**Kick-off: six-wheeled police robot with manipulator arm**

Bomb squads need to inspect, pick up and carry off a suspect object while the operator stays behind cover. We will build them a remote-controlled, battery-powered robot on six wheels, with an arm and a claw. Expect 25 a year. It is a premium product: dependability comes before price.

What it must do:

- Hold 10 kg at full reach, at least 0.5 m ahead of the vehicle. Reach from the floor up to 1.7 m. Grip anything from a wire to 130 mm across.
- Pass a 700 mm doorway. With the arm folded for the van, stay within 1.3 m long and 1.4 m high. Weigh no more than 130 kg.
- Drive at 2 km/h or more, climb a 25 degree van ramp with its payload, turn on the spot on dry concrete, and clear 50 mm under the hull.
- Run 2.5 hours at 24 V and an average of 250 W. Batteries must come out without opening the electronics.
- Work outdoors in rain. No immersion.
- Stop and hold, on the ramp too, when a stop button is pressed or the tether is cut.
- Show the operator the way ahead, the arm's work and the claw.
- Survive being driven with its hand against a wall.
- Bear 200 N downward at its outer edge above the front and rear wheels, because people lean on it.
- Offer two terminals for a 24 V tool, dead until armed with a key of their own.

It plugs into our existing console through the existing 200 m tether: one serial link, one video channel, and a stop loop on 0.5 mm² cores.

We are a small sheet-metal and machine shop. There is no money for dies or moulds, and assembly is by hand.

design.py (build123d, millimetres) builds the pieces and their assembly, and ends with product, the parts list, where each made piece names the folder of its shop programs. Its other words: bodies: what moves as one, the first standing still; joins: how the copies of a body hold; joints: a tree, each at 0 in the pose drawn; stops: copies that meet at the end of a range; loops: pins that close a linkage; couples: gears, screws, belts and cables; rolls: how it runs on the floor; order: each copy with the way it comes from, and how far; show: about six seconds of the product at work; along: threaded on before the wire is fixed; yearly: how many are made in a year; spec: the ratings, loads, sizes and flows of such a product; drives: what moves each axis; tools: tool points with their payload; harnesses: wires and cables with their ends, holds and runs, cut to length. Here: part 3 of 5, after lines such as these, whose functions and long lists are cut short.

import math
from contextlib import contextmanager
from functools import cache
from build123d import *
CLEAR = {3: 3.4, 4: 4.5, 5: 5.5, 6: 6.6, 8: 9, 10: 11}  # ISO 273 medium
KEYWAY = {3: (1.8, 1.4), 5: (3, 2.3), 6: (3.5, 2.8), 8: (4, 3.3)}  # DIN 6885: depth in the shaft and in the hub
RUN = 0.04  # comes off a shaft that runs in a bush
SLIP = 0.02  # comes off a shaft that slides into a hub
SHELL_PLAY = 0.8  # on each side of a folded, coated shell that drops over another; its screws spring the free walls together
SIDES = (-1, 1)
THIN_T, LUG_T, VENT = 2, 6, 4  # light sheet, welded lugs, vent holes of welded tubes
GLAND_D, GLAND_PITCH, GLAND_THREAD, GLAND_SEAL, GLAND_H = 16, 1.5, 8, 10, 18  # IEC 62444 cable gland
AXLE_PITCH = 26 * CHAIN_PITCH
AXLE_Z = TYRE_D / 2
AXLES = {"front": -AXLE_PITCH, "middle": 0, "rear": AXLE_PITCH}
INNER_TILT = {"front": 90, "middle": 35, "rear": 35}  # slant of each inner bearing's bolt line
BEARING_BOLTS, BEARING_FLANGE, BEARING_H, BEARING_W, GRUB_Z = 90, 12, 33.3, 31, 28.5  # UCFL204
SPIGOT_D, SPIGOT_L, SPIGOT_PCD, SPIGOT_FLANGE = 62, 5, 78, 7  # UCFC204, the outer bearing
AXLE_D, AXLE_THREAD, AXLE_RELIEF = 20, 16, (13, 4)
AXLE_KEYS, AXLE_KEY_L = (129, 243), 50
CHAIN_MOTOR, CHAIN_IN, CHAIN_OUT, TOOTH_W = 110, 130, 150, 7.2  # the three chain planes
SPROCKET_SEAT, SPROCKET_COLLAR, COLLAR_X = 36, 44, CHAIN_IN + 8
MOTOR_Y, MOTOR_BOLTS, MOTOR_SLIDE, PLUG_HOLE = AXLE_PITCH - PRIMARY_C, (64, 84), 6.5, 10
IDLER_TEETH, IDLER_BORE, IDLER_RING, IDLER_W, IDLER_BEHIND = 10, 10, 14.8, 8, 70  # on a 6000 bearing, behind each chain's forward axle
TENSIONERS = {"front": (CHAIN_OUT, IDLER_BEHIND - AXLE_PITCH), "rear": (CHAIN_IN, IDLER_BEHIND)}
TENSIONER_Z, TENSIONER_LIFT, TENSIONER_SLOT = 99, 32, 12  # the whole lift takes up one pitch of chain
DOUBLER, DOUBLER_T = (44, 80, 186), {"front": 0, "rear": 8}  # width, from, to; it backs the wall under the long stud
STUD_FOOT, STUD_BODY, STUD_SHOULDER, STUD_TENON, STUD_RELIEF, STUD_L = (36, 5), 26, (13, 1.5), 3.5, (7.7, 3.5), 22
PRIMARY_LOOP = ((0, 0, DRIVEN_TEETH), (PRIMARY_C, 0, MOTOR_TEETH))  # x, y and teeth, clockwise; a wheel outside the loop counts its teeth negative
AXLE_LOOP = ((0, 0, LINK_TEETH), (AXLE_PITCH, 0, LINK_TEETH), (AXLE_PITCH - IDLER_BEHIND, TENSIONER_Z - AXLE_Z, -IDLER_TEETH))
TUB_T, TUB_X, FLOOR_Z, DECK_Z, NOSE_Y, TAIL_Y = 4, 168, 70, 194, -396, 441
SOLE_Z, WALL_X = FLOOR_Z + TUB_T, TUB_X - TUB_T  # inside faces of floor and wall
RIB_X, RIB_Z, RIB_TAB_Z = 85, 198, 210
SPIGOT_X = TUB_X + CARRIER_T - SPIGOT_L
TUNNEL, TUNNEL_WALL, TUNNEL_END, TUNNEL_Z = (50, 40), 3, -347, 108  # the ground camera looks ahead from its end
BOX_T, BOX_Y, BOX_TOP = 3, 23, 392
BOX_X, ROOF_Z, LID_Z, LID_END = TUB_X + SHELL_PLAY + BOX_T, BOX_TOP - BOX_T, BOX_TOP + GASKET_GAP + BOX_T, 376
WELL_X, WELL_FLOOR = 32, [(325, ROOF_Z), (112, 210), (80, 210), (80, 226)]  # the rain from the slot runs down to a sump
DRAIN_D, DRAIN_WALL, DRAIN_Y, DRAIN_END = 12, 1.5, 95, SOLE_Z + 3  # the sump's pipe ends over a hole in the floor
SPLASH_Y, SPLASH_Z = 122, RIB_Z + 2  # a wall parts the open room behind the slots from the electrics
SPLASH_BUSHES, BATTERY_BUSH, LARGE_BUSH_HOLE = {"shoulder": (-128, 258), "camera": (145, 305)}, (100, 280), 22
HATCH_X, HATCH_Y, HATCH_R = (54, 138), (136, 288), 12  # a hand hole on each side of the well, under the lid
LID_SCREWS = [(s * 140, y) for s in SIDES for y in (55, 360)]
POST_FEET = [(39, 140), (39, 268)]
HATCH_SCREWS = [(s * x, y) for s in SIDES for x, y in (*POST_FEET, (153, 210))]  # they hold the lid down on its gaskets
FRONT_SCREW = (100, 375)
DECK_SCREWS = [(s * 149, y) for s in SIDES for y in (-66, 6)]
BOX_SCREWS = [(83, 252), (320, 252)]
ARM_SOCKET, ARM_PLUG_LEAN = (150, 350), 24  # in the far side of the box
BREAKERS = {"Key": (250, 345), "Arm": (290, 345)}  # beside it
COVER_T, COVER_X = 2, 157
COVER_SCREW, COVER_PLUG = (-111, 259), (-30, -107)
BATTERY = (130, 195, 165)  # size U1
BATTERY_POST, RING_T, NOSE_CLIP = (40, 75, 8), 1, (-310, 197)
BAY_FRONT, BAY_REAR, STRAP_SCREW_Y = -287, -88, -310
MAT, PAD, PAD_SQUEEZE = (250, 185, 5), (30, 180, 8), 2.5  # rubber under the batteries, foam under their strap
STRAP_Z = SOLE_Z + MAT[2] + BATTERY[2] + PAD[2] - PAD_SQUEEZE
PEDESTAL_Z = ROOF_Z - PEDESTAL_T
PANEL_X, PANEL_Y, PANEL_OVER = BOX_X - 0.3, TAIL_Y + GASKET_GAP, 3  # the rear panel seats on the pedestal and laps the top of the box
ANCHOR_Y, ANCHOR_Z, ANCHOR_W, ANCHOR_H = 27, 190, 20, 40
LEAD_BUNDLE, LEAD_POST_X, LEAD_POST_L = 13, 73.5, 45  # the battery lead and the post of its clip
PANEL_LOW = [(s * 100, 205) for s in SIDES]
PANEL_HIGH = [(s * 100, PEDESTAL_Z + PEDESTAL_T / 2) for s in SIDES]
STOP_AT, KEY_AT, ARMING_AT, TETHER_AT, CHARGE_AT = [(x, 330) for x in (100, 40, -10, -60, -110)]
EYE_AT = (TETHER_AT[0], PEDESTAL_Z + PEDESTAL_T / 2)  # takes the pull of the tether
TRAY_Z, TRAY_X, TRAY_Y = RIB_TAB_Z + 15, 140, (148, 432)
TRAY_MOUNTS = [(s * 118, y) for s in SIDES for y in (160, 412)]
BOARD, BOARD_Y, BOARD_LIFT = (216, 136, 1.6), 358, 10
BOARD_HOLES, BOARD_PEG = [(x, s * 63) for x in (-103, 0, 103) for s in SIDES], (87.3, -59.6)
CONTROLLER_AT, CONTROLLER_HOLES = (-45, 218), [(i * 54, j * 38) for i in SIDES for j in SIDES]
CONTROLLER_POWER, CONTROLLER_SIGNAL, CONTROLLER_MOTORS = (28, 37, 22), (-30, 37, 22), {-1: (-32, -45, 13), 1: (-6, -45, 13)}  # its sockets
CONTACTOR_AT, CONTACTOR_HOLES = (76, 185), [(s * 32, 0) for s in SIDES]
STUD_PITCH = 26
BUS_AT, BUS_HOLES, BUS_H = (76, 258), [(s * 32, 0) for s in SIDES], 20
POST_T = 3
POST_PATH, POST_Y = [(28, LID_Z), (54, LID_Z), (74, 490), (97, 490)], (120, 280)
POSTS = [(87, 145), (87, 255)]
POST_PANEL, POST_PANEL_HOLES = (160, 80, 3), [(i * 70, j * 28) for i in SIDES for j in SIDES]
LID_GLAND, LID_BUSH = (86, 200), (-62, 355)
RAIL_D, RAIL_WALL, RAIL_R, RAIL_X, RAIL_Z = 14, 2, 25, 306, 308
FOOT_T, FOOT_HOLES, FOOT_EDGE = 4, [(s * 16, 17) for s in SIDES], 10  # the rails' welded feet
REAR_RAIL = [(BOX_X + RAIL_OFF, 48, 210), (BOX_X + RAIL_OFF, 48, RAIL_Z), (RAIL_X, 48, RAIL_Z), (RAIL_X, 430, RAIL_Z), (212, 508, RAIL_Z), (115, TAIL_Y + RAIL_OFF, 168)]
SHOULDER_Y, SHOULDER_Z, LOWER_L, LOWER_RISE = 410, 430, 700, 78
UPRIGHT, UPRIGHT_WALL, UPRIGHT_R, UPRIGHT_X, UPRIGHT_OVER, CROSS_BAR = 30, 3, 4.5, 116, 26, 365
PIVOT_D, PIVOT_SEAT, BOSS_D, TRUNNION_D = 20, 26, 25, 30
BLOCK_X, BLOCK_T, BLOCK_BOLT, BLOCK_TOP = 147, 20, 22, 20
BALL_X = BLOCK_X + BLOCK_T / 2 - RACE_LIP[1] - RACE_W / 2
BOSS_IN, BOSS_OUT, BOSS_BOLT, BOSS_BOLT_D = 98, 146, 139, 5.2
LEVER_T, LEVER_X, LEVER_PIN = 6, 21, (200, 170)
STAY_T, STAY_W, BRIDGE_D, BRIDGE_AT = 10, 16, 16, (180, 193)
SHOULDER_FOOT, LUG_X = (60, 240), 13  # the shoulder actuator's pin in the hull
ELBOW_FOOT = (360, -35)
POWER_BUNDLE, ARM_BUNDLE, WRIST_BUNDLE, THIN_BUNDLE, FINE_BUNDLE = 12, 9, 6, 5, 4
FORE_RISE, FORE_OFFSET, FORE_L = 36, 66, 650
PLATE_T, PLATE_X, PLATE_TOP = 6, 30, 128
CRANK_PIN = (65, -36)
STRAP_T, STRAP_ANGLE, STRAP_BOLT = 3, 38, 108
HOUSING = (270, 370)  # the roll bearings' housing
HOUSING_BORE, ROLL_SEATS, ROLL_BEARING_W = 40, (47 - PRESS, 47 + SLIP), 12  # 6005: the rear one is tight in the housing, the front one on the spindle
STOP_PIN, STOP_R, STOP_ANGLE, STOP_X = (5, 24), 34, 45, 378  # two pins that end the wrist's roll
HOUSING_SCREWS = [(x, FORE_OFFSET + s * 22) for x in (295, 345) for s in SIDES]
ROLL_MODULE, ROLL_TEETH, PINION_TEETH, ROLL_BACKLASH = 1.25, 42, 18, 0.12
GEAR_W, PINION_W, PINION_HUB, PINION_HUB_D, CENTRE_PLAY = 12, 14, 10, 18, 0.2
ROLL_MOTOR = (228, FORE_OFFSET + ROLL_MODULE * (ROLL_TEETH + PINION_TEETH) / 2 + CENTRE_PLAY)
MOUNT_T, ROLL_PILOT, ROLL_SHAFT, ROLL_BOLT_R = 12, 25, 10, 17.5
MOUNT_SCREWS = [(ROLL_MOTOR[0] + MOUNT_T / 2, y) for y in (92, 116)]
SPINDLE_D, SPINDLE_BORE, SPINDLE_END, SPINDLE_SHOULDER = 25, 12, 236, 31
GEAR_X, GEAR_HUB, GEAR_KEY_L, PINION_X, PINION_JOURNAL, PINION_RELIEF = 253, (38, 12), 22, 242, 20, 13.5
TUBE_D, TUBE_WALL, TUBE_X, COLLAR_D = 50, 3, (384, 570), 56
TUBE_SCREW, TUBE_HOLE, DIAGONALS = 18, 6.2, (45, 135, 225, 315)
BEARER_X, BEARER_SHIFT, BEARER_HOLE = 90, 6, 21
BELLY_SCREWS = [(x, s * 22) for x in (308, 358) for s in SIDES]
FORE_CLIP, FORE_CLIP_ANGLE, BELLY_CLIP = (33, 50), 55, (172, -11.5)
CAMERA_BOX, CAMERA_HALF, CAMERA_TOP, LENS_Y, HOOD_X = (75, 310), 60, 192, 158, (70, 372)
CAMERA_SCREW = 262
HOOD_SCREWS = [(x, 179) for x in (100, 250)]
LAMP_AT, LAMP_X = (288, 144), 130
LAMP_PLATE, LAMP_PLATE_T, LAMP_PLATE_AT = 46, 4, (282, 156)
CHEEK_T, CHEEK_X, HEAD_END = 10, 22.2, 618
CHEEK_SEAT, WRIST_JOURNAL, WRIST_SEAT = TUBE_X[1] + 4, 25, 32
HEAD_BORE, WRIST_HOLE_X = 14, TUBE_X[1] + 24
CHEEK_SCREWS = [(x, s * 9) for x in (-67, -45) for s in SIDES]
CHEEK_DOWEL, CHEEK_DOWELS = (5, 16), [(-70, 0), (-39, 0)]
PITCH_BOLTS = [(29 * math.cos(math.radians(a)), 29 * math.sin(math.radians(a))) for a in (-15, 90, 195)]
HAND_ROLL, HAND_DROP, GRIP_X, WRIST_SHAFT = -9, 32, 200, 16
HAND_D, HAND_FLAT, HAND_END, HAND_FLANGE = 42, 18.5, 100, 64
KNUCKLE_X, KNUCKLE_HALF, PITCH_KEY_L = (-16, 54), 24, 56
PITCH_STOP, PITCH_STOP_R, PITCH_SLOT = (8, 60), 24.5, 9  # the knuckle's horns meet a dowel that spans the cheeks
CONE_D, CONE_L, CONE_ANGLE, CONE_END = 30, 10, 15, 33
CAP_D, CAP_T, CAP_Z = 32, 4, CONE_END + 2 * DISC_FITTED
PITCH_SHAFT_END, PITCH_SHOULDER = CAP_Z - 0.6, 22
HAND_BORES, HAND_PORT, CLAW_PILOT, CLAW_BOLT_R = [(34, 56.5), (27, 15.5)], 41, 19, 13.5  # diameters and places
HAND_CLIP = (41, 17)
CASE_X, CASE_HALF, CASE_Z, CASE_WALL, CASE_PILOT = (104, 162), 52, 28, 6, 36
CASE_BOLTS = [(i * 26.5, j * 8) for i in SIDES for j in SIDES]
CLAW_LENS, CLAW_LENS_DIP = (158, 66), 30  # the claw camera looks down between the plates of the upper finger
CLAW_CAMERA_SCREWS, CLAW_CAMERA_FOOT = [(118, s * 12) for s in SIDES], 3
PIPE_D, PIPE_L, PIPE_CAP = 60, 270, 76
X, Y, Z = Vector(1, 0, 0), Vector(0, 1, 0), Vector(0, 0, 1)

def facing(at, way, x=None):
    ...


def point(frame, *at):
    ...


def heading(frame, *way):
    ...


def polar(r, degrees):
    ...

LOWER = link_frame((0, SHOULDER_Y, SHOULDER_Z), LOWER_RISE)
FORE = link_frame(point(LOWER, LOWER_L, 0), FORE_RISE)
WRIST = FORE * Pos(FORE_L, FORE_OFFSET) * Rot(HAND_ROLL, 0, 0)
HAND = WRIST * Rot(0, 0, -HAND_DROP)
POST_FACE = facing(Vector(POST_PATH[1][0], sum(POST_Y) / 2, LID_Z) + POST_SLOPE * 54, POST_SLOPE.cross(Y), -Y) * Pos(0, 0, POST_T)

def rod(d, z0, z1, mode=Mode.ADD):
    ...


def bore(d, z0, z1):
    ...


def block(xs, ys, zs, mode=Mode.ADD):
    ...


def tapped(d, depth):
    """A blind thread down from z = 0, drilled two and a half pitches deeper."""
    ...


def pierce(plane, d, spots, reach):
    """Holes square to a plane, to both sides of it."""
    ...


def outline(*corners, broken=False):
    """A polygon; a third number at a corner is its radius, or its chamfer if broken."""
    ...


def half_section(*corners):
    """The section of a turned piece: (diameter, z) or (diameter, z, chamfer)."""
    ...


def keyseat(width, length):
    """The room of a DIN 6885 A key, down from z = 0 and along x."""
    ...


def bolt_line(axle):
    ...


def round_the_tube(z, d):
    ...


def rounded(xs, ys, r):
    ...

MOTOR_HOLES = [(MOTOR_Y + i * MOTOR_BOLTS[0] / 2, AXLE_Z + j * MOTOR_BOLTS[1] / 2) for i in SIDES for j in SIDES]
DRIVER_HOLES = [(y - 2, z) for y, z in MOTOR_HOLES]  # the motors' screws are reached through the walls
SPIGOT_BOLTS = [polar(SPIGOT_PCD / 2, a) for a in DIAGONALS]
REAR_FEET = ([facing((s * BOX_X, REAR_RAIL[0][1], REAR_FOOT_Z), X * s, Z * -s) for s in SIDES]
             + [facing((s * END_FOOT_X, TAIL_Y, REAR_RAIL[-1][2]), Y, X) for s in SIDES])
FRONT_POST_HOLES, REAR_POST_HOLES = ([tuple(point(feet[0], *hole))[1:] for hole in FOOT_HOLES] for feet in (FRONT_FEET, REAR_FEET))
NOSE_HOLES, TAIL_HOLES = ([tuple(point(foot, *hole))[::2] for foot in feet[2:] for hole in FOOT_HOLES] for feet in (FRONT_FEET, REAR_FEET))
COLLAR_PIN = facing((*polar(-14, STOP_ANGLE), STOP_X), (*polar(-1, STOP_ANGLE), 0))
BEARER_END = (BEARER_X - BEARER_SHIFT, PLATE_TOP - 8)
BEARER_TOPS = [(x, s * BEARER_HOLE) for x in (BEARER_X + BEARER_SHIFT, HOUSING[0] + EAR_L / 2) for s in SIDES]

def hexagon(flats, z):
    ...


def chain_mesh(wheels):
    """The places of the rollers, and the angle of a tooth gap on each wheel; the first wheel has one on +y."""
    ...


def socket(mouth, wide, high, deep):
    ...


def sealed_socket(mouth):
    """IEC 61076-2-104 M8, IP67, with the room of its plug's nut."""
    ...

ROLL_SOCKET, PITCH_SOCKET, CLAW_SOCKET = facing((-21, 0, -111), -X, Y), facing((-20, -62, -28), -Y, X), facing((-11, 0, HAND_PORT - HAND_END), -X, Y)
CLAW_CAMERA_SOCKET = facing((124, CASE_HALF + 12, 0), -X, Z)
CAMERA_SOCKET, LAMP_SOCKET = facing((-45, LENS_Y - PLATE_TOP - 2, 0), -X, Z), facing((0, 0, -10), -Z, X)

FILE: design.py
@cache
def make_pitch_motor():
    """The mounting face is z = 0, the case lies toward -z, the motor points along -x."""
    with BuildPart() as motor:
        revolve(half_section((0, 0), (70, 0), (70, -46, 2), (36, -46), (36, -52, 2), (0, -52)))  # wheel case and potentiometer
        with Locations(facing((0, -38, -28), -X)):
            rod(40, -34, 42)
            rod(60, 42, 146)
            rod(26, 146, 152)
        sealed_socket(PITCH_SOCKET)
        rod(WRIST_SEAT - RUN, 0, 2.5)  # pilot
        bore(WRIST_JOURNAL + 1, -2, 2.5)
        bore(PITCH_SHOULDER + 0.1, -35, 0)
        pierce(Plane.XY, CLEAR[5], PITCH_BOLTS, 46)
    return motor.part


@cache
def make_pitch_motor_shaft():
    root, d = -CHEEK_X - CHEEK_T - 34.9, WRIST_SHAFT - RUN
    with BuildPart() as shaft:
        revolve(half_section((0, root), (PITCH_SHOULDER, root), (PITCH_SHOULDER, -CONE_END), (d, -CONE_END), (d, PITCH_SHAFT_END, 0.4), (0, PITCH_SHAFT_END)))
        with Locations(facing((WRIST_SHAFT / 2, 0, 0), X, Z)):
            keyseat(5, PITCH_KEY_L)
        with Locations((0, 0, PITCH_SHAFT_END)):
            tapped(6, 16)  # DIN 332 centre thread
    return shaft.part


@cache
def make_claw_motor():
    with BuildPart() as motor:
        revolve(half_section((0, -84), (26, -84, 1), (26, -43), (32, -43, 1), (32, 0), (18.95, 0), (18.95, 2), (8.1, 2), (8.1, -12), (0, -12)))
        with Locations(CLAW_SOCKET):
            block((-10, 10), (-6, 6), (0, 3), Mode.SUBTRACT)
        socket(CLAW_SOCKET, 11.2, 5.7, 4)  # CLIK-Mate 6, latching
        with PolarLocations(CLAW_BOLT_R, 4, 45):
            bore(3, -6, 0)
    return motor.part


@cache
def make_claw_motor_shaft():
    with BuildPart() as shaft:
        revolve(half_section((0, -11.9), (8 - SLIP, -11.9), (8 - SLIP, 20, 0.5), (0, 20)))
        block((3, 5), (-4, 4), (6, 20), Mode.SUBTRACT)
    return shaft.part


@cache
def make_battery():
    (wide, long, high), (x, y, post) = BATTERY, BATTERY_POST
    with BuildPart() as battery:
        with BuildSketch():
            RectangleRounded(wide, long, 6)
        extrude(amount=high)
        block((-40, 24), (-50, 50), (high - 25, high), Mode.SUBTRACT)
        block((-17, 1), (-50, 50), (high - 5, high))  # carrying handle, sunk in the lid
        with Locations((x, -y, high), (x, y, high)):
            rod(16, 0, post)
            rod(6, post, post + 10)
    return battery.part


@cache
def make_main_fuse():  # screws onto the battery's plus stud
    with BuildPart() as fuse:
        revolve(half_section((6, 0), (22, 0), (22, 20, 1), (6, 20), (6, 30), (0, 30), (0, 11), (6, 11)))
    return fuse.part


@cache
def make_speed_controller():
    with BuildPart() as unit:
        block((-60, 60), (-45, 45), (0, 4))
        block((-48, 48), (-45, 45), (4, 22))
        with GridLocations(10, 0, 10, 1):
            block((-1.5, 1.5), (-28, 28), (22, 36))
        pierce(Plane.XY, CLEAR[4], CONTROLLER_HOLES, 4)
        socket(Pos(*CONTROLLER_POWER), 21.4, 10.4, 10)  # XT90
        with Locations(CONTROLLER_POWER), GridLocations(11, 0, 2, 1):
            rod(4.5, -10, 0)
        socket(Pos(*CONTROLLER_SIGNAL), 7.2, 7.2, 6)  # Micro-Fit 2x2
        for at in CONTROLLER_MOTORS.values():
            socket(facing(at, -Y, X), 16.2, 8.2, 8)  # Powerpole 2
            with Locations(facing(at, -Y, X)), GridLocations(7.9, 0, 2, 1):
                block((-2, 2), (-0.5, 0.5), (-8, 0))
    return unit.part


@cache
def make_contactor():
    with BuildPart() as unit:
        with BuildSketch():
            SlotOverall(78, 20)
        extrude(amount=4)
        rod(48, 0, 44)
        with GridLocations(STUD_PITCH, 0, 2, 1):
            rod(12, 44, 48)
            rod(6, 48, 60)
        pierce(Plane.XY, CLEAR[4], CONTACTOR_HOLES, 4)
    return unit.part


@cache
def make_minus_bar():
    with BuildPart() as unit:
        block((-38, 38), (-10, 10), (0, 4))
        block((-24, 24), (-10, 10), (0, BUS_H))
        with GridLocations(STUD_PITCH, 0, 2, 1):
            rod(6, BUS_H, BUS_H + 12)
        pierce(Plane.XY, CLEAR[4], BUS_HOLES, 4)
    return unit.part


@cache
def make_breaker():
    """It goes in from behind the panel, which lies on z = 0"""
    with BuildPart() as unit:
        block((-14, 14), (-7.5, 7.5), (-32, 0))
        rod(12, 0, 10)
        rod(8, 10, 17)  # button
    return unit.part


@cache
def make_rubber_mount():
    with BuildPart() as mount:
        revolve(half_section((0, -10), (4, -10), (4, 0), (15, 0), (15, 15), (4, 15), (4, 8), (0, 8)))
    return mount.part


def panel_unit(d, depth, *front):
    """A round unit for one panel hole: its collar seats on z = 0."""
    with BuildPart() as unit:
        revolve(half_section((0, -depth), (d - 2, -depth), (d - 2, -12), (d, -12), (d, 0), *front))
    return unit.part


@cache
def make_stop_button():
    return panel_unit(22, 40, (29.5, 0), (29.5, 11), (18, 11), (18, 20), (40, 20), (40, 36, 5), (0, 36))


@cache
def make_key_switch():
    with BuildPart() as switch:
        add(panel_unit(22, 40, (29.5, 0), (29.5, 12, 2), (0, 12)))
        block((-1, 1), (-10, 10), (12, 34))
    return switch.part


@cache
def make_panel_socket():
    return panel_unit(22, 20, (30, 0), (30, 3), (24, 3), (24, 16), (19, 16), (19, 5), (0, 5))


@cache
def make_ground_camera():
    return panel_unit(20, 36, (26, 0), (26, 6, 1.5), (14, 6), (12, 4), (0, 4))


@cache
def make_binding_post():
    return panel_unit(8, 18, (13, 0), (13, 4), (6, 4), (6, 7), (12, 7), (11, 22, 1), (4, 22), (4, 10), (0, 10))


ARM_PLUG_OUTLET = (42, 0, 28)


@cache
def make_arm_plug():
    """A right-angle plug; its cable leaves along +x"""
    with BuildPart() as plug:
        revolve(half_section((0, 5), (18.8, 5), (18.8, 16), (24, 16), (24, 6), (29, 6, 1), (29, 19, 1), (22, 19), (22, 38, 4), (0, 38)))
        with Locations(facing((0, 0, ARM_PLUG_OUTLET[2]), X)):
            rod(17, 0, 28)
            rod(12, 28, ARM_PLUG_OUTLET[0])
    return plug.part


@cache
def make_cable_bush(d, hole):
    with BuildPart() as bush:
        revolve(half_section((d, -7, 1), (hole, -7, 1), (hole, 0), (hole + 3, 0), (hole + 3, 2, 1), (d, 2, 1)))
    return bush.part


@cache
def make_gland():
    """Body, cap nut and seal are one solid, closed on the lead"""
    with BuildPart() as gland:
        revolve(half_section((0, -GLAND_THREAD), (GLAND_D, -GLAND_THREAD, 0.8), (GLAND_D, 4), (18, 4), (18, GLAND_H, 3), (0, GLAND_H)))
        for z in (0, 8):
            extrude(hexagon(20, z), 5)
        bore(10, -GLAND_THREAD, GLAND_SEAL)
        bore(FINE_BUNDLE, GLAND_SEAL, GLAND_H)
    return gland.part


@cache
def make_grommet(sheet):
    with BuildPart() as grommet:
        revolve(half_section((9, -2), (18, -2, 1), (18, 0), (14, 0), (14, sheet), (18, sheet), (18, sheet + 2, 1), (9, sheet + 2)))
    return grommet.part


def clip_eye(d):
    return d / 2 + 9, 0, d / 2 + 2


@cache
def make_cable_clip(d):
    with BuildPart() as clip:
        block((-6, clip_eye(d)[0]), (-6, 6), (0, 1.6))
        with Locations(facing(clip_eye(d), Y)):
            rod(d + 3.8, -6, 6)
            bore(d, -6, 6)
        bore(5.3, 0, 2)
    return clip.part

@cache
def make_tube_plug():
    with BuildPart() as plug:
        with BuildSketch():
            RectangleRounded(UPRIGHT, UPRIGHT, UPRIGHT_R)
        extrude(amount=3)
        with BuildSketch():
            RectangleRounded(UPRIGHT - 2 * UPRIGHT_WALL + 0.1, UPRIGHT - 2 * UPRIGHT_WALL + 0.1, 2)
            Rectangle(20, 20, mode=Mode.SUBTRACT)
        extrude(amount=-11)
    return plug.part


@cache
def make_rail_plug():
    with BuildPart() as plug:
        revolve(half_section((0, 3), (RAIL_D, 3, 1), (RAIL_D, 0), (RAIL_D - 2 * RAIL_WALL + 0.1, 0), (RAIL_D - 2 * RAIL_WALL + 0.1, -9, 1), (0, -9)))
    return plug.part


@cache
def make_arm_camera():
    """It stands on its 1/4-20 foot at the origin, with y up, and looks along +x."""
    axis, front = LENS_Y - PLATE_TOP - 2, CAMERA_BOX[1] + 8 - CAMERA_SCREW
    with BuildPart() as camera:
        block((-45, 30), (axis - 15, axis + 15), (-15, 15))
        block((-14, 14), (0, axis), (-12, 12))
        with Locations(facing((0, axis, 0), X)):
            rod(37, 30, front)
            bore(28, front - 2, front)
        with Locations(facing((0, 0, 0), Y)):
            bore(6.35, 0, 10)
        socket(CAMERA_SOCKET, 10, 5.9, 5)  # JST XH 3
    return camera.part


@cache
def make_claw_camera():
    """In the hand's frame, on top of the claw case"""
    foot = CASE_HALF + CLAW_CAMERA_FOOT
    with BuildPart() as camera:
        extrude(Plane.XZ.offset(-foot) * rounded((113, 150), (-17, 17), 4), CLAW_CAMERA_FOOT)
        block((128, 148), (foot, foot + 19), (-8.5, 8.5))
        with Locations(facing(CLAW_LENS, (*polar(1, -CLAW_LENS_DIP), 0))):
            rod(19, -24, 0)
            bore(13, -1, 0)  # window
        sealed_socket(CLAW_CAMERA_SOCKET)
        pierce(Plane.XZ.offset(-CASE_HALF), CLEAR[4], CLAW_CAMERA_SCREWS, CLAW_CAMERA_FOOT)
    return camera.part


@cache
def make_lens_hood():
    with BuildPart() as hood:
        revolve(half_section((37, 0), (54, 0), (58, 16, 1), (44, 16), (37, 7)))
    return hood.part


LAMP_REACH = LAMP_X - CAMERA_HALF


@cache
def make_lamp():
    """A spot lamp that shines along +x, on a stalk along z."""
    with BuildPart() as lamp:
        shell = outline((-36, 0), (-36, 14, 8), (0, 23, 20), (36, 23), (36, 20), (32, 20), (32, 0))
        revolve(Pos(0, 0, LAMP_REACH) * shell, Axis((0, 0, LAMP_REACH), X))
        rod(16, 0, LAMP_REACH)
        rod(10, -10, 0)
    return lamp.part


@cache
def make_lamp_glass():
    with BuildPart() as glass:
        revolve(Pos(0, 0, LAMP_REACH) * outline((32, 0), (32, 20), (36, 20), (40, 10, 15), (40, 0)), Axis((0, 0, LAMP_REACH), X))
    return glass.part


@cache
def make_practice_pipe():
    """The inert dummy that the claw holds."""
    end = PIPE_L / 2
    with BuildPart() as pipe:
        revolve(Plane.XZ * outline((0, 0), (PIPE_D / 2, 0), (PIPE_D / 2, end - 36), (PIPE_CAP / 2, end - 36, 2), (PIPE_CAP / 2, end - 22, 2),
                                   (PIPE_CAP / 2 - 3, end - 22), (PIPE_CAP / 2 - 3, end, 10), (0, end)))
        mirror(about=Plane.XY)
    return pipe.part


# ---------------------------------------------------------------- every copy's place and body, in the order of assembly
PLACES, BODIES, JOINS, ORDER = {}, {"hull": []}, [], []
BENCH = [ORDER]


def place(piece, body, at):
    PLACES.setdefault(piece, []).append(at)
    name = f"{piece}-{len(PLACES[piece])}"
    BODIES.setdefault(body, []).append(name)
    return name


def step(copies, way=None, travel=30, then=(), **how):
    """The way is given outward from the place: a first move, and then those that lead into the open."""
    if then:
        how["path"] = [tuple(Vector(way) * travel), *map(tuple, then)]
    elif way:
        how.update({"from": tuple(way), "travel": travel})
    BENCH[-1].append({"put": copies, **how})


def put(piece, body, *places, way=None, travel=30, join=None, to=(), then=(), **how):
    """Copies that come in from one way, or else each along its own z; joined to the copies named."""
    names, ways = [place(piece, body, at) for at in places], {}
    for name, at in zip(names, places):
        ways.setdefault(None if how else tuple(round(v, 6) for v in way or heading(at, 0, 0, 1)), []).append(name)
        JOINS.extend([name, other, join] for other in to)
    for coming, copies in ways.items():
        step(copies, coming, travel, then, **how)
    return names


@contextmanager
def aside(group, way=None, travel=30, **how):
    """What is put inside this block is built on the bench, and goes in as one."""
    BENCH.append([])
    yield
    steps = BENCH.pop()
    BENCH[-1].append({"group": group, "steps": steps})
    step(["@" + group], way, travel, **how)


def screws(piece, body, places):
    return put(piece, body, *places, travel=int(piece.rpartition("x")[2]) + 2)


def clinch(d, sheet, places, body="hull", travel=3, then=()):
    put(f"Clinch nut M{d}", body, *places, travel=travel, join="press", to=[sheet], then=then)


def both_sides(x, spots, out=1):
    """Places on the planes +x and -x that face outward, or inward."""
    return [facing((s * x, *spot), X * (s * out)) for s in SIDES for spot in spots]


def both_faces(frame, z, spots, out=1):
    return [frame * facing((*spot, s * z), Z * (s * out)) for s in SIDES for spot in spots]


def upright_at(s, x, thick):
    """The place of a flat piece, drawn in side view, whose inner face lies x from the middle."""
    return Location(Plane.YZ.offset(x if s > 0 else -x - thick))


def plate_at(frame, s, z, thick):
    return frame * Pos(0, 0, z if s > 0 else -z - thick)


def axle_frame(s, axle):
    return facing((0, AXLES[axle], AXLE_Z), X * s, Z)


def panel_mount(piece, nut, body, at, sheet, travel):
    put(piece, body, at, travel=travel)
    put(nut, body, at * facing((0, 0, -sheet), -Z), travel=travel)


def small_clip(body, at, sheet, piece="Small cable clip"):
    screws("Button screw M5x12", body, [at * facing((0, 0, -sheet), -Z)])
    put(piece, body, at, travel=12)
    put("Lock nut M5", body, at * Pos(0, 0, 1.6), travel=12)


def pin_through(piece, body, frame, half, then=()):
    put(piece, body, frame, travel=2 * half + 20, then=then)
    put("Circlip 12", body, frame * facing((0, 0, -half - 0.45), -Z), travel=6, then=then)


def fit_rail(piece, half, feet, *path):
    x, y, z = half[0]
    with aside(piece.lower(), path=list(path)):
        tube = put(piece, "hull", HOME)
        for foot in feet:
            put("Rail foot", "hull", foot, way=heading(foot, *-Z), travel=10, join="weld", to=tube)
        put("Rail plug", "hull", *[facing((s * x, y, z), -Z) for s in SIDES], join="press", to=tube)


def foot_screws(length, feet):
    screws(f"Button screw M6x{length}", "hull", [foot * Pos(*hole, FOOT_T) for foot in feet for hole in FOOT_HOLES])


HOME, SIDE_NAME, FINGERS = Location(), {1: "left", -1: "right"}, {1: "upper finger", -1: "lower finger"}
SHOULDER_BASE, SHOULDER_EYE = Vector(0, *SHOULDER_FOOT), point(LOWER, *LEVER_PIN)
ELBOW_BASE, ELBOW_EYE = point(LOWER, *ELBOW_FOOT), point(FORE, *CRANK_PIN)
SHOULDER_WAY, ELBOW_WAY = (SHOULDER_EYE - SHOULDER_BASE).normalized(), (ELBOW_EYE - ELBOW_BASE).normalized()
SHOULDER_JACK_AT, ELBOW_JACK_AT = facing(SHOULDER_BASE, SHOULDER_WAY, -X), facing(ELBOW_BASE, ELBOW_WAY, ELBOW_WAY.cross(X))
ALONG_FORE, FORE_UP, ALONG_HAND, HAND_UP = (heading(frame, *way) for frame in (FORE, HAND) for way in (X, Y))
ROLL, ROLL_DRIVE, CLAW_DRIVE = FORE * facing((0, FORE_OFFSET), X, Y), FORE * facing(ROLL_MOTOR, X, Y), HAND * facing((0, 0), X, Y)
SPINDLE, ACROSS_HAND = ROLL * Rot(0, 0, HAND_ROLL), heading(HAND, 0, 0, -1)
WRIST_OUTLET = SPINDLE * facing((-COLLAR_D / 2, 0, WRIST_HOLE_X), -X)
PITCH_FACE = WRIST * Pos(0, 0, -CHEEK_X - CHEEK_T)
TRAY_TOP, BAY_Y, UP_AND_OUT = TRAY_Z + THIN_T, (BAY_FRONT + BAY_REAR) / 2, [Z * 320]
BATTERY_AT = {s: Pos(s * (BATTERY[0] / 2 + 0.3), BAY_Y, SOLE_Z + MAT[2]) * Rot(0, 0, 90 - 90 * s) for s in SIDES}
FORE_CLIP_AT = FORE * facing((*FORE_CLIP, -PLATE_X), Z, (*polar(1, FORE_CLIP_ANGLE + 90), 0))
BELLY_CLIP_AT = FORE * facing((BELLY_CLIP[0], FORE_OFFSET - PLATE_X, BELLY_CLIP[1]), Y, Z)
BOX_CLIP_AT = facing((FRONT_SCREW[0], BOX_Y + BOX_T, FRONT_SCREW[1]), Y, -Z)
LEAD_CLIP_AT = facing((LEAD_POST_X, ANCHOR_Y + ANCHOR_W / 2, ANCHOR_Z + ANCHOR_H + LEAD_POST_L), Z, -X)
NOSE_CLIP_AT = facing((RIB_X, *NOSE_CLIP), -X, Y)
ARM_SOCKET_AT = facing((BOX_X, *ARM_SOCKET), X, (0, *polar(1, 90 - ARM_PLUG_LEAN)))
POST_AT = {(s, k): at * Pos(BATTERY_POST[0], k * BATTERY_POST[1], BATTERY[2] + BATTERY_POST[2]) for s, at in BATTERY_AT.items() for k in SIDES}  # k is the pole
FUSE_STUD_AT = POST_AT[1, 1] * Pos(0, 0, 20)
STUD_AT = {s: Pos(CONTACTOR_AT[0] + s * STUD_PITCH / 2, CONTACTOR_AT[1], TRAY_TOP + 48) for s in SIDES}  # 1 is the battery's side
MINUS_AT = {s: Pos(BUS_AT[0] + s * STUD_PITCH / 2, BUS_AT[1], TRAY_TOP + BUS_H) for s in SIDES}
BREAKER_AT = {name: facing((BOX_X - BOX_T, *spot), X, Z) for name, spot in BREAKERS.items()}
GROUND_CAMERA_AT = facing((0, TUNNEL_END, TUNNEL_Z), -Y, X)
SPLASH_AT = {name: facing((x, SPLASH_Y, z), -Y) for name, (x, z) in {**SPLASH_BUSHES, "battery": BATTERY_BUSH}.items()}
LID_GLAND_AT, HAND_GLAND_AT = Pos(*LID_GLAND, LID_Z), HAND * facing((HAND_PORT, -KNUCKLE_HALF), -Y, Z)
HAND_CLIP_AT = HAND * facing((*HAND_CLIP, -HAND_FLAT), -Z, X)


def weld_hull():
    """All welds are TIG fillets, made in a jig."""
    tub = put("Tub", "hull", HOME)
    clinch(6, *tub, both_sides(WALL_X, FRONT_POST_HOLES + REAR_POST_HOLES + BOX_SCREWS, -1) + [facing((x, NOSE_Y + TUB_T, z), Y) for x, z in NOSE_HOLES]
           + [facing((x, TAIL_Y - TUB_T, z), -Y) for x, z in PANEL_LOW + TAIL_HOLES], travel=40, then=UP_AND_OUT)
    for s in SIDES:
        clinch(5, *tub, [facing((x, y, DECK_Z - TUB_T), -Z) for x, y in DECK_SCREWS if x * s > 0], then=[X * (-30 * s), *UP_AND_OUT])
    welded = dict(join="weld", to=tub)
    for piece, nuts in (("Battery bulkhead", both_sides(COVER_X - COVER_T - SHELL_PLAY - TUB_T, [COVER_SCREW], -1)),
                        ("Nose bulkhead", [facing((0, STRAP_SCREW_Y, STRAP_Z - TUB_T), -Z)])):
        with aside(piece.lower(), Z, 210):
            clinch(6, *put(piece, "hull", HOME, **welded), nuts)
    for s, side in SIDE_NAME.items():
        nuts = {axle: [facing((s * (RIB_X + TUB_T), *spot), X * s) for spot in bolt_line(axle)] for axle in AXLES}
        with aside(f"{side} rib", Z, 210):
            rib = put(f"{side.title()} rib", "hull", HOME, **welded)
            clinch(4, *rib, [facing((x, y, RIB_TAB_Z - TUB_T), -Z) for x, y in TRAY_MOUNTS if x * s > 0])
            clinch(10, *rib, nuts["middle"] + nuts["rear"])
        with aside(f"{side} nose rib", Z, 170):
            clinch(10, *put("Nose rib", "hull", upright_at(s, RIB_X, TUB_T), **welded), nuts["front"])
    with aside("anchor", Z, 60):
        bar = put("Anchor bar", "hull", Pos(0, ANCHOR_Y, ANCHOR_Z), join="weld", to=["Left rib-1", "Right rib-1"])
        put("Anchor lug", "hull", *[upright_at(s, LUG_X, LUG_T) for s in SIDES], way=Y, join="weld", to=bar)
    put("Seal carrier", "hull", *[facing((s * TUB_X, y, AXLE_Z), X * s, Z) for s in SIDES for y in AXLES.values()], **welded)
    for s in SIDES:
        put("Wall doubler", "hull", upright_at(s, TUB_X, DOUBLER_T["rear"]), way=X * s, **welded)
    legs = put("Pedestal leg", "hull", *[upright_at(s, WALL_X - LUG_T, LUG_T) for s in SIDES], way=Z, travel=60, **welded)
    put("Pedestal bar", "hull", Pos(0, PANEL_Y, PEDESTAL_Z), join="weld", to=legs)
    with aside("camera tunnel", path=[(0, 6, 0), (0, 0, 200)]):
        tunnel = put("Camera tunnel", "hull", HOME, **welded)
        put("Tunnel plate", "hull", facing((0, TUNNEL_END, TUNNEL_Z), Y, X), join="weld", to=tunnel)


def fit_axle(s, axle):
    """The outer bearing's spigot places the axle; the inner bearing's bolts are tightened once it turns freely."""
    out, frame, name = X * s, axle_frame(s, axle), f"{SIDE_NAME[s]} {axle}"
    wheel, past_pedestal = f"{name} wheel", [Z * 130, Y * -40, Z * 200]
    unit, ring = (facing((s * RIB_X, AXLES[axle], AXLE_Z), -out, across) for across in ((0, *polar(1, INNER_TILT[axle])), Z))
    way_out = {"front": [Z * 45, Y * -6, *UP_AND_OUT], "middle": [Y * -28, *UP_AND_OUT], "rear": past_pedestal}[axle]
    step([place("Axle bearing", "hull", unit), place("Axle bearing inner ring", wheel, ring)], -out, 2, way_out)
    put("Hexagon bolt M10x25", "hull", *[unit * Pos(k * BEARING_BOLTS / 2, 0, BEARING_FLANGE) for k in SIDES], travel=48, then=way_out)
    piece, at, sprockets, path = {
        "front": ("Single sprocket hub", frame, [("Axle sprocket", CHAIN_OUT)], [out * -19, *UP_AND_OUT]),
        "middle": ("Twin sprocket hub", frame, [("Axle sprocket", CHAIN_OUT), ("Axle sprocket", CHAIN_IN)], [Y * 75, *UP_AND_OUT]),
        "rear": ("Twin sprocket hub", frame * facing((0, 0, 2 * CHAIN_IN), -Z, X), [("Axle sprocket", CHAIN_IN), ("Driven sprocket", CHAIN_MOTOR)], past_pedestal)}[axle]
    with aside(f"{name} sprockets", path=list(map(tuple, path))):
        hub = put(piece, wheel, at)
        for (sprocket, x), way in zip(sprockets, (out, -out)):
            put(sprocket, wheel, frame * Pos(0, 0, x), way=way, travel=40, join="weld", to=hub)
    with aside(f"{name} axle", out, 140):
        put("Axle", wheel, frame)
        put("Axle key", wheel, frame * facing((AXLE_D / 2 - KEYWAY[6][0], 0, AXLE_KEYS[0]), X, Z))
    seal, outer = put("Axle seal", "hull", frame * Pos(0, 0, TUB_X), travel=140), frame * Pos(0, 0, SPIGOT_X)
    JOINS.append([*seal, f"Seal carrier-{len(PLACES['Axle seal'])}", "press"])
    step([place("Outer bearing", "hull", outer), place("Outer bearing inner ring", wheel, outer)], out, 130)
    screws("Hexagon bolt M10x20", "hull", [outer * Pos(*spot, SPIGOT_L + SPIGOT_FLANGE) for spot in SPIGOT_BOLTS])
    screws("Set screw M6x5", wheel, [seat * facing(((AXLE_D - SLIP) / 2 + 5, 0, GRUB_Z), X) for seat in (outer, ring)])
    put("Set screw M6x10", wheel, at * facing((22.5, 0, COLLAR_X), X), travel=22, then=[] if axle == "rear" else [out * -10, *UP_AND_OUT])


def fit_drive(s):
    side, out = SIDE_NAME[s], X * s
    motor_gap, idler_gap = ((0, *polar(1, 180 - chain_mesh(loop)[1][-1])) for loop in (PRIMARY_LOOP, AXLE_LOOP))
    shaft, rotor = facing((0, MOTOR_Y, AXLE_Z), out, motor_gap), f"{side} motor shaft"
    for axle in AXLES:
        fit_axle(s, axle)
    with aside(f"{side} gearmotor", Z, 330):
        step([place(f"{side.title()} drive motor", "hull", Pos(s * RIB_X, MOTOR_Y, AXLE_Z)), place("Drive motor shaft", rotor, shaft)])
        put("Motor sprocket", rotor, shaft * Pos(0, 0, CHAIN_MOTOR))
        screws("Set screw M6x6", rotor, [shaft * facing((16.5, 0, CHAIN_MOTOR - 14), X)])
    seats = [facing((s * (RIB_X + TUB_T), *spot), out) for spot in MOTOR_HOLES]
    put("Motor washer", "hull", *seats, travel=10)
    screws("Cap screw M6x16", "hull", [seat * Pos(0, 0, 1.6) for seat in seats])
    put("Hole plug", "hull", *[facing((s * TUB_X, *spot), out) for spot in DRIVER_HOLES], join="press", to=["Tub-1"])
    for name, (x, y) in TENSIONERS.items():
        foot, idler = facing((s * WALL_X, y, TENSIONER_Z), -out, Z), facing((s * x, y, TENSIONER_Z), -out, idler_gap)
        with aside(f"{side} {name} tensioner", -out, STUD_L + DOUBLER_T[name] + 1, then=[Y * 40, *[out * -27] * (name == "front"), *UP_AND_OUT]):
            put(f"{name.title()} tensioner", "hull", foot)
            step([place("Idler sprocket", f"{side} {name} idler", idler), place("Idler inner ring", "hull", idler * Pos(0, 0, -IDLER_W / 2))], -out)
            put("Circlip 10", "hull", idler * Pos(0, 0, IDLER_W / 2 + 0.45), travel=6)
        outside = facing((s * (TUB_X + DOUBLER_T[name]), y, TENSIONER_Z), out, Z)
        put("Tensioner plate", "hull", outside)
        put("Lock nut M10", "hull", outside * Pos(0, 0, TUB_T))
    for piece, x, y in (("Primary chain", CHAIN_MOTOR, AXLE_PITCH), ("Axle chain", CHAIN_IN, AXLE_PITCH), ("Axle chain", CHAIN_OUT, 0)):
        put(piece, "hull", facing((s * x, y, AXLE_Z), -X, -Y), in_place="opened")


def fit_electrics():
    put("Ground camera", "hull", GROUND_CAMERA_AT, travel=90)
    put("Panel nut M20", "hull", GROUND_CAMERA_AT * facing((0, 0, -TUB_T), -Z), travel=34, then=[Z * 60, Y * -45, *UP_AND_OUT])
    small_clip("hull", NOSE_CLIP_AT, TUB_T)
    put("Rubber mount", "hull", *[Pos(*spot, RIB_TAB_Z) for spot in TRAY_MOUNTS])
    with aside("electronics", path=[(0, 0, 20), (0, -62, 0), (0, 0, 200)]):
        tray = put("Electronics tray", "hull", Pos(0, 0, TRAY_Z))
        posts = [Pos(x, BOARD_Y + y, TRAY_Z) for x, y in BOARD_HOLES]
        put("Board standoff", "hull", *posts, way=-Z, join="press", to=tray)
        for piece, at, feet in (("Speed controller", CONTROLLER_AT, CONTROLLER_HOLES), ("Contactor", CONTACTOR_AT, CONTACTOR_HOLES), ("Minus bar", BUS_AT, BUS_HOLES)):
            unit = Pos(*at, TRAY_TOP)
            clinch(4, *tray, [unit * facing((*foot, -2), -Z) for foot in feet])
            put(piece, "hull", unit)
            screws("Cap screw M4x10", "hull", [unit * Pos(*foot, 4) for foot in feet])
        put("Control board", "hull", Pos(0, BOARD_Y, TRAY_Z + BOARD_LIFT))
        screws("Cap screw M3x8", "hull", [at * Pos(0, 0, BOARD_LIFT + BOARD[2]) for at in posts])
    for x, y in TRAY_MOUNTS:  # reached by hand through the hatches and from behind; the tray then draws out to the rear
        put("Thumb screw M4x8", "hull", Pos(x, y, TRAY_TOP), travel=12, then=[Y * 60] if y > HATCH_Y[1] else UP_AND_OUT)
    put("Battery mat", "hull", Pos(0, BAY_Y, SOLE_Z), travel=220, join="glue", to=["Tub-1"])
    put("Battery", "hull", *BATTERY_AT.values(), path=[(0, 0, 260)])
    with aside("battery strap", path=[(0, -8, 0), (0, 0, 60)]):
        strap = put("Battery strap", "hull", Pos(0, STRAP_SCREW_Y, STRAP_Z))
        put("Strap pad", "hull", Pos(0, BAY_Y, STRAP_Z - PAD[2]), way=-Z, join="glue", to=strap)
    screws("Button screw M6x12", "hull", [Pos(0, STRAP_SCREW_Y, STRAP_Z + TUB_T)])
    put("Main fuse", "hull", POST_AT[1, 1])
    put("Clip post", "hull", LEAD_CLIP_AT * Pos(0, 0, -LEAD_POST_L))
    put("Large cable clip", "hull", LEAD_CLIP_AT)
    screws("Button screw M5x8", "hull", [LEAD_CLIP_AT * Pos(0, 0, 1.6)])


def close_hull():
    put("Deck", "hull", Pos(0, 0, DECK_Z), travel=100)
    screws("Button screw M5x10", "hull", [Pos(*spot, DECK_Z + BOX_T) for spot in DECK_SCREWS])
    with aside("box", Z, 330):
        box = put("Upper box", "hull", HOME)
        put("Box front", "hull", Location(Plane.XZ.offset(-BOX_Y - BOX_T)), join="weld", to=box)
        clinch(6, *box, [facing((*spot, ROOF_Z), -Z) for spot in LID_SCREWS])
        clinch(4, *box, [facing((*spot, ROOF_Z), -Z) for spot in HATCH_SCREWS])
        with aside("well", -Z, 210):
            floor = put("Well floor", "hull", HOME, join="weld", to=box)
            sides = [put("Well side", "hull", upright_at(s, WELL_X, THIN_T), way=X * s, join="weld", to=floor + box)[0] for s in SIDES]
            put("Drain pipe", "hull", Pos(0, DRAIN_Y), way=-Z, join="weld", to=floor)
        wall = put("Splash wall", "hull", Location(Plane.XZ.offset(-SPLASH_Y - THIN_T)), way=-Z, travel=330, join="weld", to=box + sides)
        put("Cable bush", "hull", Pos(*LID_BUSH, BOX_TOP), join="press", to=box)
        put("Cable bush", "hull", *[SPLASH_AT[name] for name in SPLASH_BUSHES], travel=15, then=[Z * -250], join="press", to=wall)
        put("Lid gasket", "hull", *[Pos(x, 0, BOX_TOP) for x in (0, -sum(HATCH_X))], join="glue", to=box)
        put("Gasket spacer", "hull", *[Pos(*spot, BOX_TOP) for spot in LID_SCREWS + HATCH_SCREWS], join="glue", to=box)
        panel_mount("Arm socket", "Panel nut M22", "hull", ARM_SOCKET_AT, BOX_T, 24)
        put("Key breaker", "hull", BREAKER_AT["Key"], way=-X)
        put("Arm breaker", "hull", BREAKER_AT["Arm"], way=-X)
        put("Panel nut M12", "hull", *[at * Pos(0, 0, BOX_T) for at in BREAKER_AT.values()])
        small_clip("hull", BOX_CLIP_AT, BOX_T)
    lugs = [(FUSE_STUD_AT, 1), (POST_AT[1, -1], 1), (POST_AT[-1, 1], 1), (POST_AT[-1, -1], 1), (STUD_AT[-1], 2), (STUD_AT[1], 2), (MINUS_AT[-1], 2), (MINUS_AT[1], 1)]
    put("Lock nut M6", "hull", *[at * Pos(0, 0, count * RING_T) for at, count in lugs])  # each nut stands on its cable lugs
    put("Large cable bush", "hull", SPLASH_AT["battery"], travel=20, then=UP_AND_OUT, join="press", to=wall)
    step([place("Shoulder actuator", "shoulder actuator", SHOULDER_JACK_AT),
          place("Shoulder actuator rod", "shoulder rod", facing(SHOULDER_EYE, SHOULDER_WAY, -X))], Z, 40, [Y * 8, Z * 160])
    pin_through("Anchor pin", "hull", facing(SHOULDER_BASE, X), LUG_X + LUG_T, UP_AND_OUT)


def fit_lid():
    with aside("lid", path=[(0, 0, 20), (0, -360, 0)]):
        lid = put("Lid", "hull", Pos(0, 0, LID_Z - BOX_T))
        bracket = put("Post bracket", "hull", HOME, join="weld", to=lid)
        clinch(4, *bracket, [POST_FACE * facing((*spot, -POST_T), -Z) for spot in POST_PANEL_HOLES])
        panel_mount("Cable gland", "Panel nut M16", "hull", LID_GLAND_AT, BOX_T, 20)
        put("Post panel", "hull", POST_FACE)
        screws("Button screw M4x8", "hull", [POST_FACE * Pos(*spot, POST_PANEL[2]) for spot in POST_PANEL_HOLES])
        for spot in POSTS:
            panel_mount("Binding post", "Panel nut M8", "hull", Pos(*spot, POST_PATH[-1][1] + POST_T), POST_T, 20)
    screws("Lid screw M6x12", "hull", [Pos(*spot, LID_Z) for spot in LID_SCREWS])
    screws("Hatch screw M4x16", "hull", [Pos(*spot, LID_Z + POST_T * (spot in POST_FEET)) for spot in HATCH_SCREWS])


def fit_rear_panel():
    face = PANEL_Y + BOX_T
    with aside("rear panel", Y, 50):
        panel = put("Rear panel", "hull", Location(Plane.XZ.offset(-face)))
        put("Panel gasket", "hull", Location(Plane.XZ.offset(-PANEL_Y)), join="glue", to=panel)
        put("Gasket spacer", "hull", *[facing((x, PANEL_Y, z), -Y) for x, z in PANEL_LOW], join="glue", to=panel)
        for piece, (x, z) in (("Emergency stop button", STOP_AT), ("Key switch", KEY_AT), ("Arming switch", ARMING_AT), ("Tether socket", TETHER_AT), ("Charging socket", CHARGE_AT)):
            panel_mount(piece, "Panel nut M22", "hull", facing((x, face, z), Y, X), BOX_T, 45)
    screws("Button screw M6x12", "hull", [facing((x, face, z), Y) for x, z in PANEL_LOW + PANEL_HIGH])
    put("Tether eye", "hull", facing((EYE_AT[0], face, EYE_AT[1]), Y, X))
    fit_rail("Rear rail", REAR_RAIL, REAR_FEET, (0, 440, 0))
    foot_screws(16, REAR_FEET[:2])
    foot_screws(12, REAR_FEET[2:])
    screws("Button screw M6x12", "hull", both_sides(BOX_X, BOX_SCREWS))  # the rail's feet slide past their holes
    put("Arm plug", "hull", ARM_SOCKET_AT)


def fit_lower_arm():
    arm = "lower arm"
    with aside(arm, SHOULDER_WAY, 330):
        bar = put("Cross bar", arm, LOWER * Pos(CROSS_BAR, 0))
        levers = put("Shoulder lever", arm, plate_at(LOWER, -1, LEVER_X, LEVER_T), way=X, travel=90, join="weld", to=bar)
        bridge = put("Lever bridge", arm, LOWER * Pos(*BRIDGE_AT), join="weld", to=levers)
        stay = put("Stay", arm, LOWER * facing((0, 0), Z, BRIDGE_AT), travel=40, join="weld", to=bridge)
        put("Shoulder lever", arm, plate_at(LOWER, 1, LEVER_X, LEVER_T), travel=90, join="weld", to=bar + bridge)
        trunnion = put("Trunnion", arm, LOWER, travel=180, join="weld", to=stay)
        uprights = [put("Upright", arm, LOWER * Pos(0, 0, s * UPRIGHT_X), way=X * -s, travel=70, join="weld", to=bar + trunnion)[0] for s in SIDES]
        for at, upright in zip(both_faces(LOWER, 0, [(LOWER_L, 0)]), uprights):
            put("Elbow boss", arm, at, travel=50, join="weld", to=[upright])
        for s, upright in zip(SIDES, uprights):
            put("Tube plug", arm, LOWER * facing((LOWER_L + UPRIGHT_OVER, 0, s * UPRIGHT_X), X, Y), join="press", to=[upright])
            seat = facing((s * (BLOCK_X + BLOCK_T / 2), SHOULDER_Y, SHOULDER_Z), X * -s, Y * -s)
            with aside(f"{SIDE_NAME[s]} pivot block", X * s):
                pivot = put("Pivot block", "hull", seat)
                centre = facing((s * BALL_X, SHOULDER_Y, SHOULDER_Z), X * -s)
                rings = [place("Shoulder bearing", "hull", centre), place("Shoulder bearing inner ring", arm, centre)]
                step(rings, X * -s)
                JOINS.append([rings[0], *pivot, "press"])
    screws("Cap screw M8x75", "hull", [Pos(i * BLOCK_X, SHOULDER_Y + j * BLOCK_BOLT, SHOULDER_Z + BLOCK_TOP) for i in SIDES for j in SIDES])
    pin_through("Lever pin", arm, LOWER * Pos(*LEVER_PIN), LEVER_X + LEVER_T)


def roll_bearing(z, travel):
    rings = [place("Roll bearing outer ring", "forearm", ROLL * Pos(0, 0, z)), place("Roll bearing inner ring", "wrist", SPINDLE * Pos(0, 0, z))]
    step(rings, -ALONG_FORE, travel)
    return rings

def fit_forearm():
    fore, outer = "forearm", PLATE_X + PLATE_T
    with aside(fore, ALONG_FORE, 90):
        hub = put("Elbow hub", fore, FORE)
        for s in SIDES:
            put("Elbow plate", fore, plate_at(FORE, s, PLATE_X, PLATE_T), way=X * -s, travel=70, join="weld", to=hub)
        put("Elbow strap", fore, *[FORE * facing((0, 0), Z * s, (*polar(1, STRAP_ANGLE), 0)) for s in SIDES], travel=65)
        screws("Button screw M6x10", fore, both_faces(FORE, outer + 3, [polar(STRAP_BOLT, STRAP_ANGLE)]))
        put("Pivot bush", fore, *both_faces(FORE, BOSS_IN - 3.3, [(0, 0)]), join="press", to=hub)
        with aside("roll housing", ALONG_FORE, 140):
            housing = put("Roll housing", fore, ROLL)
            put("Pinion bush", fore, FORE * facing((HOUSING[0], ROLL_MOTOR[1]), -X), join="press", to=housing)
            JOINS.append([roll_bearing(HOUSING[0], 30)[0], *housing, "press"])
            with aside("roll spindle", ALONG_FORE, 140):
                spindle = put("Roll spindle", "wrist", SPINDLE)
                JOINS.append([roll_bearing(HOUSING[1] - ROLL_BEARING_W, 140)[1], *spindle, "press"])
            put("Roll stop pin", fore, ROLL * Pos(*polar(STOP_R, STOP_ANGLE), HOUSING[1] - STOP_PIN[1] / 2), join="press", to=housing)
            put("Roll stop pin", "wrist", SPINDLE * COLLAR_PIN, join="press", to=spindle)
            put("Roll spacer", "wrist", SPINDLE * Pos(0, 0, GEAR_X + GEAR_W), way=-ALONG_FORE, travel=40)
            put("Roll gear key", "wrist", SPINDLE * facing((SPINDLE_D / 2 - KEYWAY[8][0], 0, GEAR_X), X, Z), travel=8)
            put("Roll gear", "wrist", SPINDLE * Pos(0, 0, GEAR_X), way=-ALONG_FORE)
            put("Circlip 25", "wrist", SPINDLE * facing((0, 0, GEAR_X - GEAR_HUB[1] - 0.15), -Z), join="snap", to=spindle)
        screws("Button screw M6x16", fore, both_faces(FORE, outer, HOUSING_SCREWS))
        with aside("roll motor", -ALONG_FORE, PINION_JOURNAL, then=[FORE_UP * 60]):  # the bush lines it up before its screws are tightened
            pinion = ROLL_DRIVE * Rot(0, 0, (180 - HAND_ROLL * ROLL_TEETH) / PINION_TEETH)
            put("Roll motor plate", fore, ROLL_DRIVE)
            step([place("Roll motor", fore, ROLL_DRIVE), place("Roll motor shaft", "roll pinion", pinion)], -ALONG_FORE, 45)
            screws("Cap screw M4x20", fore, [ROLL_DRIVE * Pos(*polar(ROLL_BOLT_R, a), MOUNT_T) for a in DIAGONALS])
            put("Roll pinion", "roll pinion", pinion * Pos(0, 0, PINION_X - ROLL_MOTOR[0]))
            screws("Set screw M4x4", "roll pinion", [pinion * facing((0, PINION_HUB_D / 2, PINION_X - ROLL_MOTOR[0] + 5), Y)])
        put("Camera bearer", fore, FORE * facing((BEARER_X, BEARER_END[1]), Z, -X), way=FORE_UP)
        screws("Button screw M6x16", fore, both_faces(FORE, outer, [*MOUNT_SCREWS, BEARER_END]))
    pin = LOWER * Pos(LOWER_L, 0)
    put("Elbow pin", "lower arm", pin, travel=300)
    screws("Cap screw M5x35", "lower arm", [pin * facing((0, 0.1 - BOSS_D / 2, s * BOSS_BOLT), -Y) for s in SIDES])
    put("Lock nut M5", "lower arm", *[pin * facing((0, BOSS_D / 2 - 0.1, s * BOSS_BOLT), Y) for s in SIDES])
    step([place("Elbow actuator", "elbow actuator", ELBOW_JACK_AT),
          place("Elbow actuator rod", "elbow rod", facing(ELBOW_EYE, ELBOW_WAY, ELBOW_WAY.cross(X)))], X.cross(ELBOW_WAY), 220)
    pin_through("Lever pin", "lower arm", LOWER * Pos(*ELBOW_FOOT), LEVER_X + LEVER_T)
    pin_through("Crank pin", fore, FORE * Pos(*CRANK_PIN), outer)


def fit_camera():
    fore, floor = "forearm", PLATE_TOP
    with aside("camera", FORE_UP):
        box = put("Camera box", fore, FORE)
        clinch(4, *box, both_faces(FORE, CAMERA_HALF - 2, HOOD_SCREWS, -1), fore)
        put("Camera grommet", fore, FORE * facing((CAMERA_BOX[0] + 2, LENS_Y - 8), -X), join="snap", to=box)
        put("Arm camera", fore, FORE * Pos(CAMERA_SCREW, floor + 2), path=[tuple(ALONG_FORE * -15), tuple(FORE_UP * 80)])
        put("Camera screw", fore, FORE * facing((CAMERA_SCREW, floor), -Y))
        put("Lens hood", fore, FORE * facing((CAMERA_BOX[1] + 1, LENS_Y), X))
        for s in SIDES:
            stalk = FORE * facing((*LAMP_AT, s * CAMERA_HALF), Z * s, X)
            step([place("Lamp", fore, stalk), place("Lamp glass", fore, stalk)], X * -s)
            put("Lamp plate", fore, plate_at(FORE, s, CAMERA_HALF - THIN_T - LAMP_PLATE_T, LAMP_PLATE_T), way=X * s, travel=12)
            put("Panel nut M10", fore, stalk * facing((0, 0, -THIN_T - LAMP_PLATE_T), -Z), travel=12)
    screws("Cap screw M4x10", fore, [FORE * facing((x, floor + 2, z), Y) for x, z in BEARER_TOPS])


def fit_wrist():
    """The arm's harness is drawn through while the head's end is open; its cord grip, the head's plug, the clips and the belly plate follow."""
    with aside("wrist", ALONG_FORE, 45):
        head = put("Wrist head", "wrist", SPINDLE)
        put("Cheek dowel", "wrist", *both_faces(WRIST, CHEEK_X - CHEEK_DOWEL[1] / 2, CHEEK_DOWELS), join="press", to=head)
        put("Forearm tube", "wrist", SPINDLE, way=-ALONG_FORE, travel=40)
        screws("Button screw M6x12", "wrist", [SPINDLE * at for at in round_the_tube(TUBE_X[1] - TUBE_SCREW, TUBE_D)])
    screws("Button screw M6x12", "wrist", [SPINDLE * at for at in round_the_tube(TUBE_X[0] + TUBE_SCREW, TUBE_D)])
    put("Wrist cable bush", "wrist", WRIST_OUTLET, join="press", to=head)
    put("Head plug", "wrist", SPINDLE * Pos(0, 0, HEAD_END), join="press", to=head)
    put("Cable clip", "forearm", FORE_CLIP_AT, way=FORE_UP, travel=80)
    screws("Button screw M5x8", "forearm", [FORE_CLIP_AT * Pos(0, 0, 1.6)])
    belly = FORE * facing((0, FORE_OFFSET - PLATE_X), -Y, X)
    with aside("belly plate", -FORE_UP):
        put("Belly plate", "forearm", belly)
        small_clip("forearm", BELLY_CLIP_AT, THIN_T, "Wrist cable clip")
    screws("Button screw M4x8", "forearm", [belly * Pos(*spot, 2) for spot in BELLY_SCREWS])


def fit_cheek(s, piece):
    with aside(piece.lower(), ACROSS_HAND * -s):
        plate = put(piece, "wrist", plate_at(WRIST, s, CHEEK_X, CHEEK_T))
        put("Wrist bush", "wrist", WRIST * facing((0, 0, s * CHEEK_X), Z * -s), join="press", to=plate)
        if s < 0:
            put("Pitch stop pin", "wrist", WRIST * Pos(-PITCH_STOP_R, 0, -PITCH_STOP[1] / 2), join="press", to=plate)
    screws("Button screw M6x20", "wrist", [WRIST * facing((*spot, s * (CHEEK_X + CHEEK_T)), Z * s) for spot in CHEEK_SCREWS])


def fit_hand():
    fit_cheek(-1, "Motor cheek")
    with aside("pitch motor", ACROSS_HAND, 75):
        step([place("Pitch motor", "wrist", PITCH_FACE), place("Pitch motor shaft", "hand", HAND)])
        put("Pitch key", "hand", HAND * facing((WRIST_SHAFT / 2 - KEYWAY[5][0], 0), X, Z))
    screws("Cap screw M5x55", "wrist", [PITCH_FACE * facing((*spot, -46), -Z) for spot in PITCH_BOLTS])
    put("Clutch cone", "hand", HAND * Rot(180, 0, 0), way=-ACROSS_HAND, travel=75)
    with aside("hand", -ACROSS_HAND, 75):
        build_claw()
        put("Hand housing", "hand", CLAW_DRIVE, way=-ALONG_HAND, travel=95)
        screws("Cap screw M4x16", "hand", [HAND * facing((HAND_END - 5, y, z), -X) for y, z in CASE_BOLTS])
        put("Claw camera", "hand", HAND, way=HAND_UP)
        screws("Cap screw M4x10", "hand", [HAND * facing((x, CASE_HALF + CLAW_CAMERA_FOOT, z), Y) for x, z in CLAW_CAMERA_SCREWS])
    put("Clutch cone", "hand", HAND, travel=35)
    fit_cheek(1, "Wrist cheek")
    for at in (Pos(0, 0, CONE_END), facing((0, 0, CAP_Z), -Z)):
        put("Disc spring", "hand", HAND * at, way=-ACROSS_HAND)
    put("Clutch cap", "hand", HAND * Pos(0, 0, CAP_Z))
    screws("Button screw M6x16", "hand", [HAND * Pos(0, 0, CAP_Z + CAP_T)])
    put("Cable gland", "hand", HAND_GLAND_AT, travel=12)
    put("Hand cable clip", "hand", HAND_CLIP_AT)
    screws("Button screw M5x8", "hand", [HAND_CLIP_AT * Pos(0, 0, 1.6)])
